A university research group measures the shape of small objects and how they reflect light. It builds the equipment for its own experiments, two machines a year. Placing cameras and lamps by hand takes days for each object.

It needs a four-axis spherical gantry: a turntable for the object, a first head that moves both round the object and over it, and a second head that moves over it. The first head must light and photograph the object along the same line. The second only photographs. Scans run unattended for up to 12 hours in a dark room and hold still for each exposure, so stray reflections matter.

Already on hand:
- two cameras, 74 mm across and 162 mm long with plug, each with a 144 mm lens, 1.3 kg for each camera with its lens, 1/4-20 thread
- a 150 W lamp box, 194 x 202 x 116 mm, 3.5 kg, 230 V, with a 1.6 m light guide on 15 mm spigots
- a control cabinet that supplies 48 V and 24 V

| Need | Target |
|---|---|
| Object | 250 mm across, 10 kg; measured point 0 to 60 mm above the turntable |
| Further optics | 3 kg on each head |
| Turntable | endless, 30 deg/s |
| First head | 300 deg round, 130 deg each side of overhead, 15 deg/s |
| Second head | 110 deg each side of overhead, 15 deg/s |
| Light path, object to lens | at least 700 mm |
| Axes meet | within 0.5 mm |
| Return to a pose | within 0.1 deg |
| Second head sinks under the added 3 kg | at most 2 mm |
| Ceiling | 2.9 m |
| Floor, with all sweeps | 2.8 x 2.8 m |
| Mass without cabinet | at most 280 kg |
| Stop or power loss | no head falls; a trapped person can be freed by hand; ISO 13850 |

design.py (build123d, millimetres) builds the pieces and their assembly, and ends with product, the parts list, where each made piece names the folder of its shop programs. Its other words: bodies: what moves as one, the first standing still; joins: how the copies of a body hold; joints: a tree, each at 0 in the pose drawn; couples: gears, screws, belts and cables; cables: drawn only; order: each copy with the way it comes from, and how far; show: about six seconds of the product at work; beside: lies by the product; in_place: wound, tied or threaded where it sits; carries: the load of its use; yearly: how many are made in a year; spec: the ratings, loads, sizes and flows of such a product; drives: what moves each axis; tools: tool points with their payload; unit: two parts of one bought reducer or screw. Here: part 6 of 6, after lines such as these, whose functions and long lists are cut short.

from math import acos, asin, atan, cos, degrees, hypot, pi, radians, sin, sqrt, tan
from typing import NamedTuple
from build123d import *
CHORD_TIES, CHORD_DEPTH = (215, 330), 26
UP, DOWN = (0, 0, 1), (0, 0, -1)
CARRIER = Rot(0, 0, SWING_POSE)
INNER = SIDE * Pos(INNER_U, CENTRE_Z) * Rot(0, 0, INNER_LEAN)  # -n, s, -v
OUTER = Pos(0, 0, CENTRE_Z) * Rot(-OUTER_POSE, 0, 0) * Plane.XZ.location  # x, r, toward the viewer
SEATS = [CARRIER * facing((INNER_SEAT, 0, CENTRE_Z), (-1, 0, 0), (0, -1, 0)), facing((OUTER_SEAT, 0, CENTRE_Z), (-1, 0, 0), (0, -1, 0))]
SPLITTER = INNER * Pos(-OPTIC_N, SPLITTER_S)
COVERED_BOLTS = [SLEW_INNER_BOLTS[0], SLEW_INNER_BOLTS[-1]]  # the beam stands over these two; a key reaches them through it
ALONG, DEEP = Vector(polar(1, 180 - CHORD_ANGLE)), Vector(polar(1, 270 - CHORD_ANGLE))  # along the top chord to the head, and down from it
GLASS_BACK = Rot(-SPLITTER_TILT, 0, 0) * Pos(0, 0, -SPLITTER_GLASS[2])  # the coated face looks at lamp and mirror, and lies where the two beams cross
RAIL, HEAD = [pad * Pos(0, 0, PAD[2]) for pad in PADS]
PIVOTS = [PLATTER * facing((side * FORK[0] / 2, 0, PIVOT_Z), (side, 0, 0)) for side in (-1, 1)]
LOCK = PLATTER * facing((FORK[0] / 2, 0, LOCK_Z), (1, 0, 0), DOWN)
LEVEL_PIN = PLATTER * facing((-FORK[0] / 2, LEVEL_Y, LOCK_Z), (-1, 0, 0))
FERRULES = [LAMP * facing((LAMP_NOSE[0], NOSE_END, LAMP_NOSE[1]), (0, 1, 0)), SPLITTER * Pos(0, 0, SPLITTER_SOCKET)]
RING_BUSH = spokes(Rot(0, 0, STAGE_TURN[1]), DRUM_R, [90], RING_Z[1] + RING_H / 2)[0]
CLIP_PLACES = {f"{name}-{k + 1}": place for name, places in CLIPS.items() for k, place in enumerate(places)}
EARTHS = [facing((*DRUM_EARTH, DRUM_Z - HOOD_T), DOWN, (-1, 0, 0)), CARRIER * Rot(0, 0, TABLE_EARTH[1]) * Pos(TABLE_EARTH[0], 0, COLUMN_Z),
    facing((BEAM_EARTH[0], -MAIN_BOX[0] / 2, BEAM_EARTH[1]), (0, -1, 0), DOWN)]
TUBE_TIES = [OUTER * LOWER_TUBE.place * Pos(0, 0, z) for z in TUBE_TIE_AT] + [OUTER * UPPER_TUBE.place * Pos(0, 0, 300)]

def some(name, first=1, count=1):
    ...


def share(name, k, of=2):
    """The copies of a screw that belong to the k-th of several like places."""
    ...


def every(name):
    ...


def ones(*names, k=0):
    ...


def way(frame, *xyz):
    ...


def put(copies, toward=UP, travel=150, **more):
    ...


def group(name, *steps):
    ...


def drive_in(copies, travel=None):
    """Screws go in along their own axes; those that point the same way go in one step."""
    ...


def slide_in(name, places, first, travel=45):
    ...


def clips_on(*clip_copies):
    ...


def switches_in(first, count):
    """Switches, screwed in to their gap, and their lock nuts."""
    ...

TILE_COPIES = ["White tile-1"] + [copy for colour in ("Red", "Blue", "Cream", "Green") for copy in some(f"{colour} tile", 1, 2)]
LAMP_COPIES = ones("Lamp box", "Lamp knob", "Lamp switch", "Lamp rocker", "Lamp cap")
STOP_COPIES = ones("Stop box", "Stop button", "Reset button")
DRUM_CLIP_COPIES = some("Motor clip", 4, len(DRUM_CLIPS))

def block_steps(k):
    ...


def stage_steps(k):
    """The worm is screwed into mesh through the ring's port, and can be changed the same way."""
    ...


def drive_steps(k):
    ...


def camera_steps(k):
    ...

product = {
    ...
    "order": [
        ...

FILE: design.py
        group("hood", "Connector hood-1", put(some("Signal socket", 1, 6), (0, 1, 0), 120), put(some("Jack post", 1, 12), (0, -1, 0), 20),
            put(some("Signal plug", 1, 6), (0, -1, 0), 20), *drive_in(every("Plug screw"), 50),
            put(ones("Power connector", "Tilt connector"), (0, -1, 0), 40), put(some("Power connector nut", 1, 2), (0, 1, 0), 120),
            put("Grip bar-1", DOWN, 30), *drive_in(every("Grip end screw")), put("Grip cap-1", (0, 1, 0), 40), *drive_in(every("Grip screw"))),
        put("@hood", (0, -1, 0), 110), *drive_in(every("Hood screw")),
        put("Drum ring-1", UP, 600), put("Grease plug-1", (0, 1, 0), 20), group("middle", "Middle plate-1", *block_steps(1)), put("@middle", UP, 550),
        put("Drum ring-2", UP, 600), put("Lead grommet-1", way(RING_BUSH, *UP), 20),
        group("slewing ring", "Top plate-1", put("Swing stop-1"), *clips_on(*DRUM_CLIP_COPIES),
            put(ones("Slewing bearing inner", "Slewing bearing outer")), *drive_in(every("Slewing screw")),
            put("Swing hub-1"), put("Worm wheel-2", DOWN, 30), *drive_in(share("Wheel screw", 1)),
            *switches_in(2, 3)),
        put("@slewing ring", UP, 500), *drive_in(every("Tie bolt")), *stage_steps(0), *stage_steps(1),
        put("@carrier", UP, 420), *drive_in(every("Table screw")[1:-1]),
        *[{"put": [screw], "path": [[0, 0, 40], way(CARRIER, 2 * x, 2 * y, 0)]} for screw, (x, y) in zip(every("Table screw")[::11], COVERED_BOLTS)],
        put("Hatch plug-1", UP, 20), {"put": ones("Chain fixed run", "Chain moving run"), "in_place": "wound"}, *drive_in(every("Chain screw"), 45),
        group("top bearing", "Column cap-1", put(ones("Top bearing inner", "Top bearing outer"), DOWN, 30)), put("@top bearing", UP, 110),
        *drive_in(every("Column screw")),
        put("Pedestal sleeve-1", UP, 100), *drive_in(every("Stub screw")), put("Pedestal rod-1", UP, 100), *drive_in(every("Rod screw")), put("Knuckle fork-1"),
        *drive_in(every("Fork screw"), 110),
        put("Platter stem-1", UP, 80), put("Knuckle stud-1", way(PIVOTS[1], *UP), 80), *slide_in("Knuckle knob", PIVOTS, 1),
        *slide_in("Knuckle screw", [LEVEL_PIN], 1), *slide_in("Lever washer", [LOCK], 1), *slide_in("Knuckle lever", [LOCK], 1),
        put("Platter-1"), *drive_in(every("Platter screw")),

        *drive_steps(0), *drive_steps(1),
        put("@inner arm", way(SEATS[0], *UP), 30), put(some("Root washer", 1, 4), way(SEATS[0], *UP), 20), *drive_in(share("Root screw", 0)),
        group("splitter", "Splitter holder-1", put("Splitter plate-1", way(SPLITTER * GLASS_BACK, *UP), 20)),
        group("optics", "Rail-1", put(some("Rail clamp", 1, 2), way(RAIL, *UP), 30), *drive_in(every("Rail screw")), put("Splitter block-1", way(RAIL, *DOWN), 30),
            *drive_in(every("Splitter screw")),
            put("Condenser-1", way(SPLITTER, *DOWN), 50), put("@splitter", way(SPLITTER, *DOWN), 50), *drive_in("Holder screw-1"), *camera_steps(0)),
        put("@optics", way(INNER, 0, 1, 0), 620), *drive_in(every("Clamp screw")),
        put("Tip block-1", way(INNER, 0, 1, 0), 40), *drive_in("Tip bolt-1"), put("Tip nut-1", way(INNER, *DOWN), 20), *drive_in("Tip screw-1"),
        group("mirror", "Mirror plate-1", put("Mirror post-1"), *drive_in("Mirror screw-1"), put("Mirror-1", DOWN, 20)), put("@mirror", DOWN, 120),
        *drive_in("Post screw-1"), put("Post collar-1", UP, 90), *drive_in("Collar screw-1"),
        put("@outer arm", (-1, 0, 0), 30), put(some("Root washer", 5, 4), (-1, 0, 0), 20), *drive_in(share("Root screw", 1)), put("@truss tip", way(OUTER, *ALONG), 30),
        *drive_in(every("Truss screw") + every("Head screw")), *camera_steps(1),
        put("Shelf-1", way(CARRIER, 1, 0, 0), 250), *drive_in(every("Shelf screw")), put(LAMP_COPIES, way(CARRIER, 1, 0, 0), 250), *drive_in(every("Lamp screw")),
        *slide_in("Light guide end", FERRULES[:1], 1), *slide_in("Light guide elbow", FERRULES[1:], 1),
        put("Thumbscrew-1", UP, 30), put("Thumbscrew-2", way(SPLITTER, -1, 0, 0), 30),
        put("Plug bracket-1", (0, -1, 0)), *drive_in(every("Bracket screw"), 50), put(ones("Switch connector", "Post connector", "Drive connector"), DOWN, 40),
        put(ones("Switch connector nut", "Post connector nut") + ["Power connector nut-3"], UP, 24),
        *clips_on(*[clip for clip in CLIP_PLACES if clip not in DRUM_CLIP_COPIES]),
        put("Cable guard-1", (0, -1, 0)), *drive_in(every("Guard screw") + every("Guard button")),
        *slide_in("Earth washer", EARTHS, 1), *slide_in("Earth terminal", EARTHS, 1), *drive_in(every("Earth screw")),
        *[{"put": [tie], "in_place": "tied"}
            for tie in some("Post tie", 1, 2) + some("Beam tie", 1, 2) + ["Stay tie-1"] + some("Tube tie", 1, len(TUBE_TIES)) + some("Chord tie", 1, len(CHORD_TIES))],
        put(["Target-1", *TILE_COPIES], UP, 40), put(STOP_COPIES),
    ],
    "show": [
        {"move": {"swing": -55, "inner tilt": 50, "outer tilt": -57, "platter": 120}, "seconds": 2}, {"light": True, "seconds": 0.3},
        {"move": {"swing": -115, "inner tilt": -60, "outer tilt": 48, "platter": 240}, "seconds": 2.4}, {"light": True, "seconds": 0.3},
        {"move": {"swing": 0, "inner tilt": 0, "outer tilt": 0, "platter": 360}, "seconds": 2},
    ],
    "spec": {"grams": 235000, "mates": [["Camera-2", "1/4-20"]]},
}
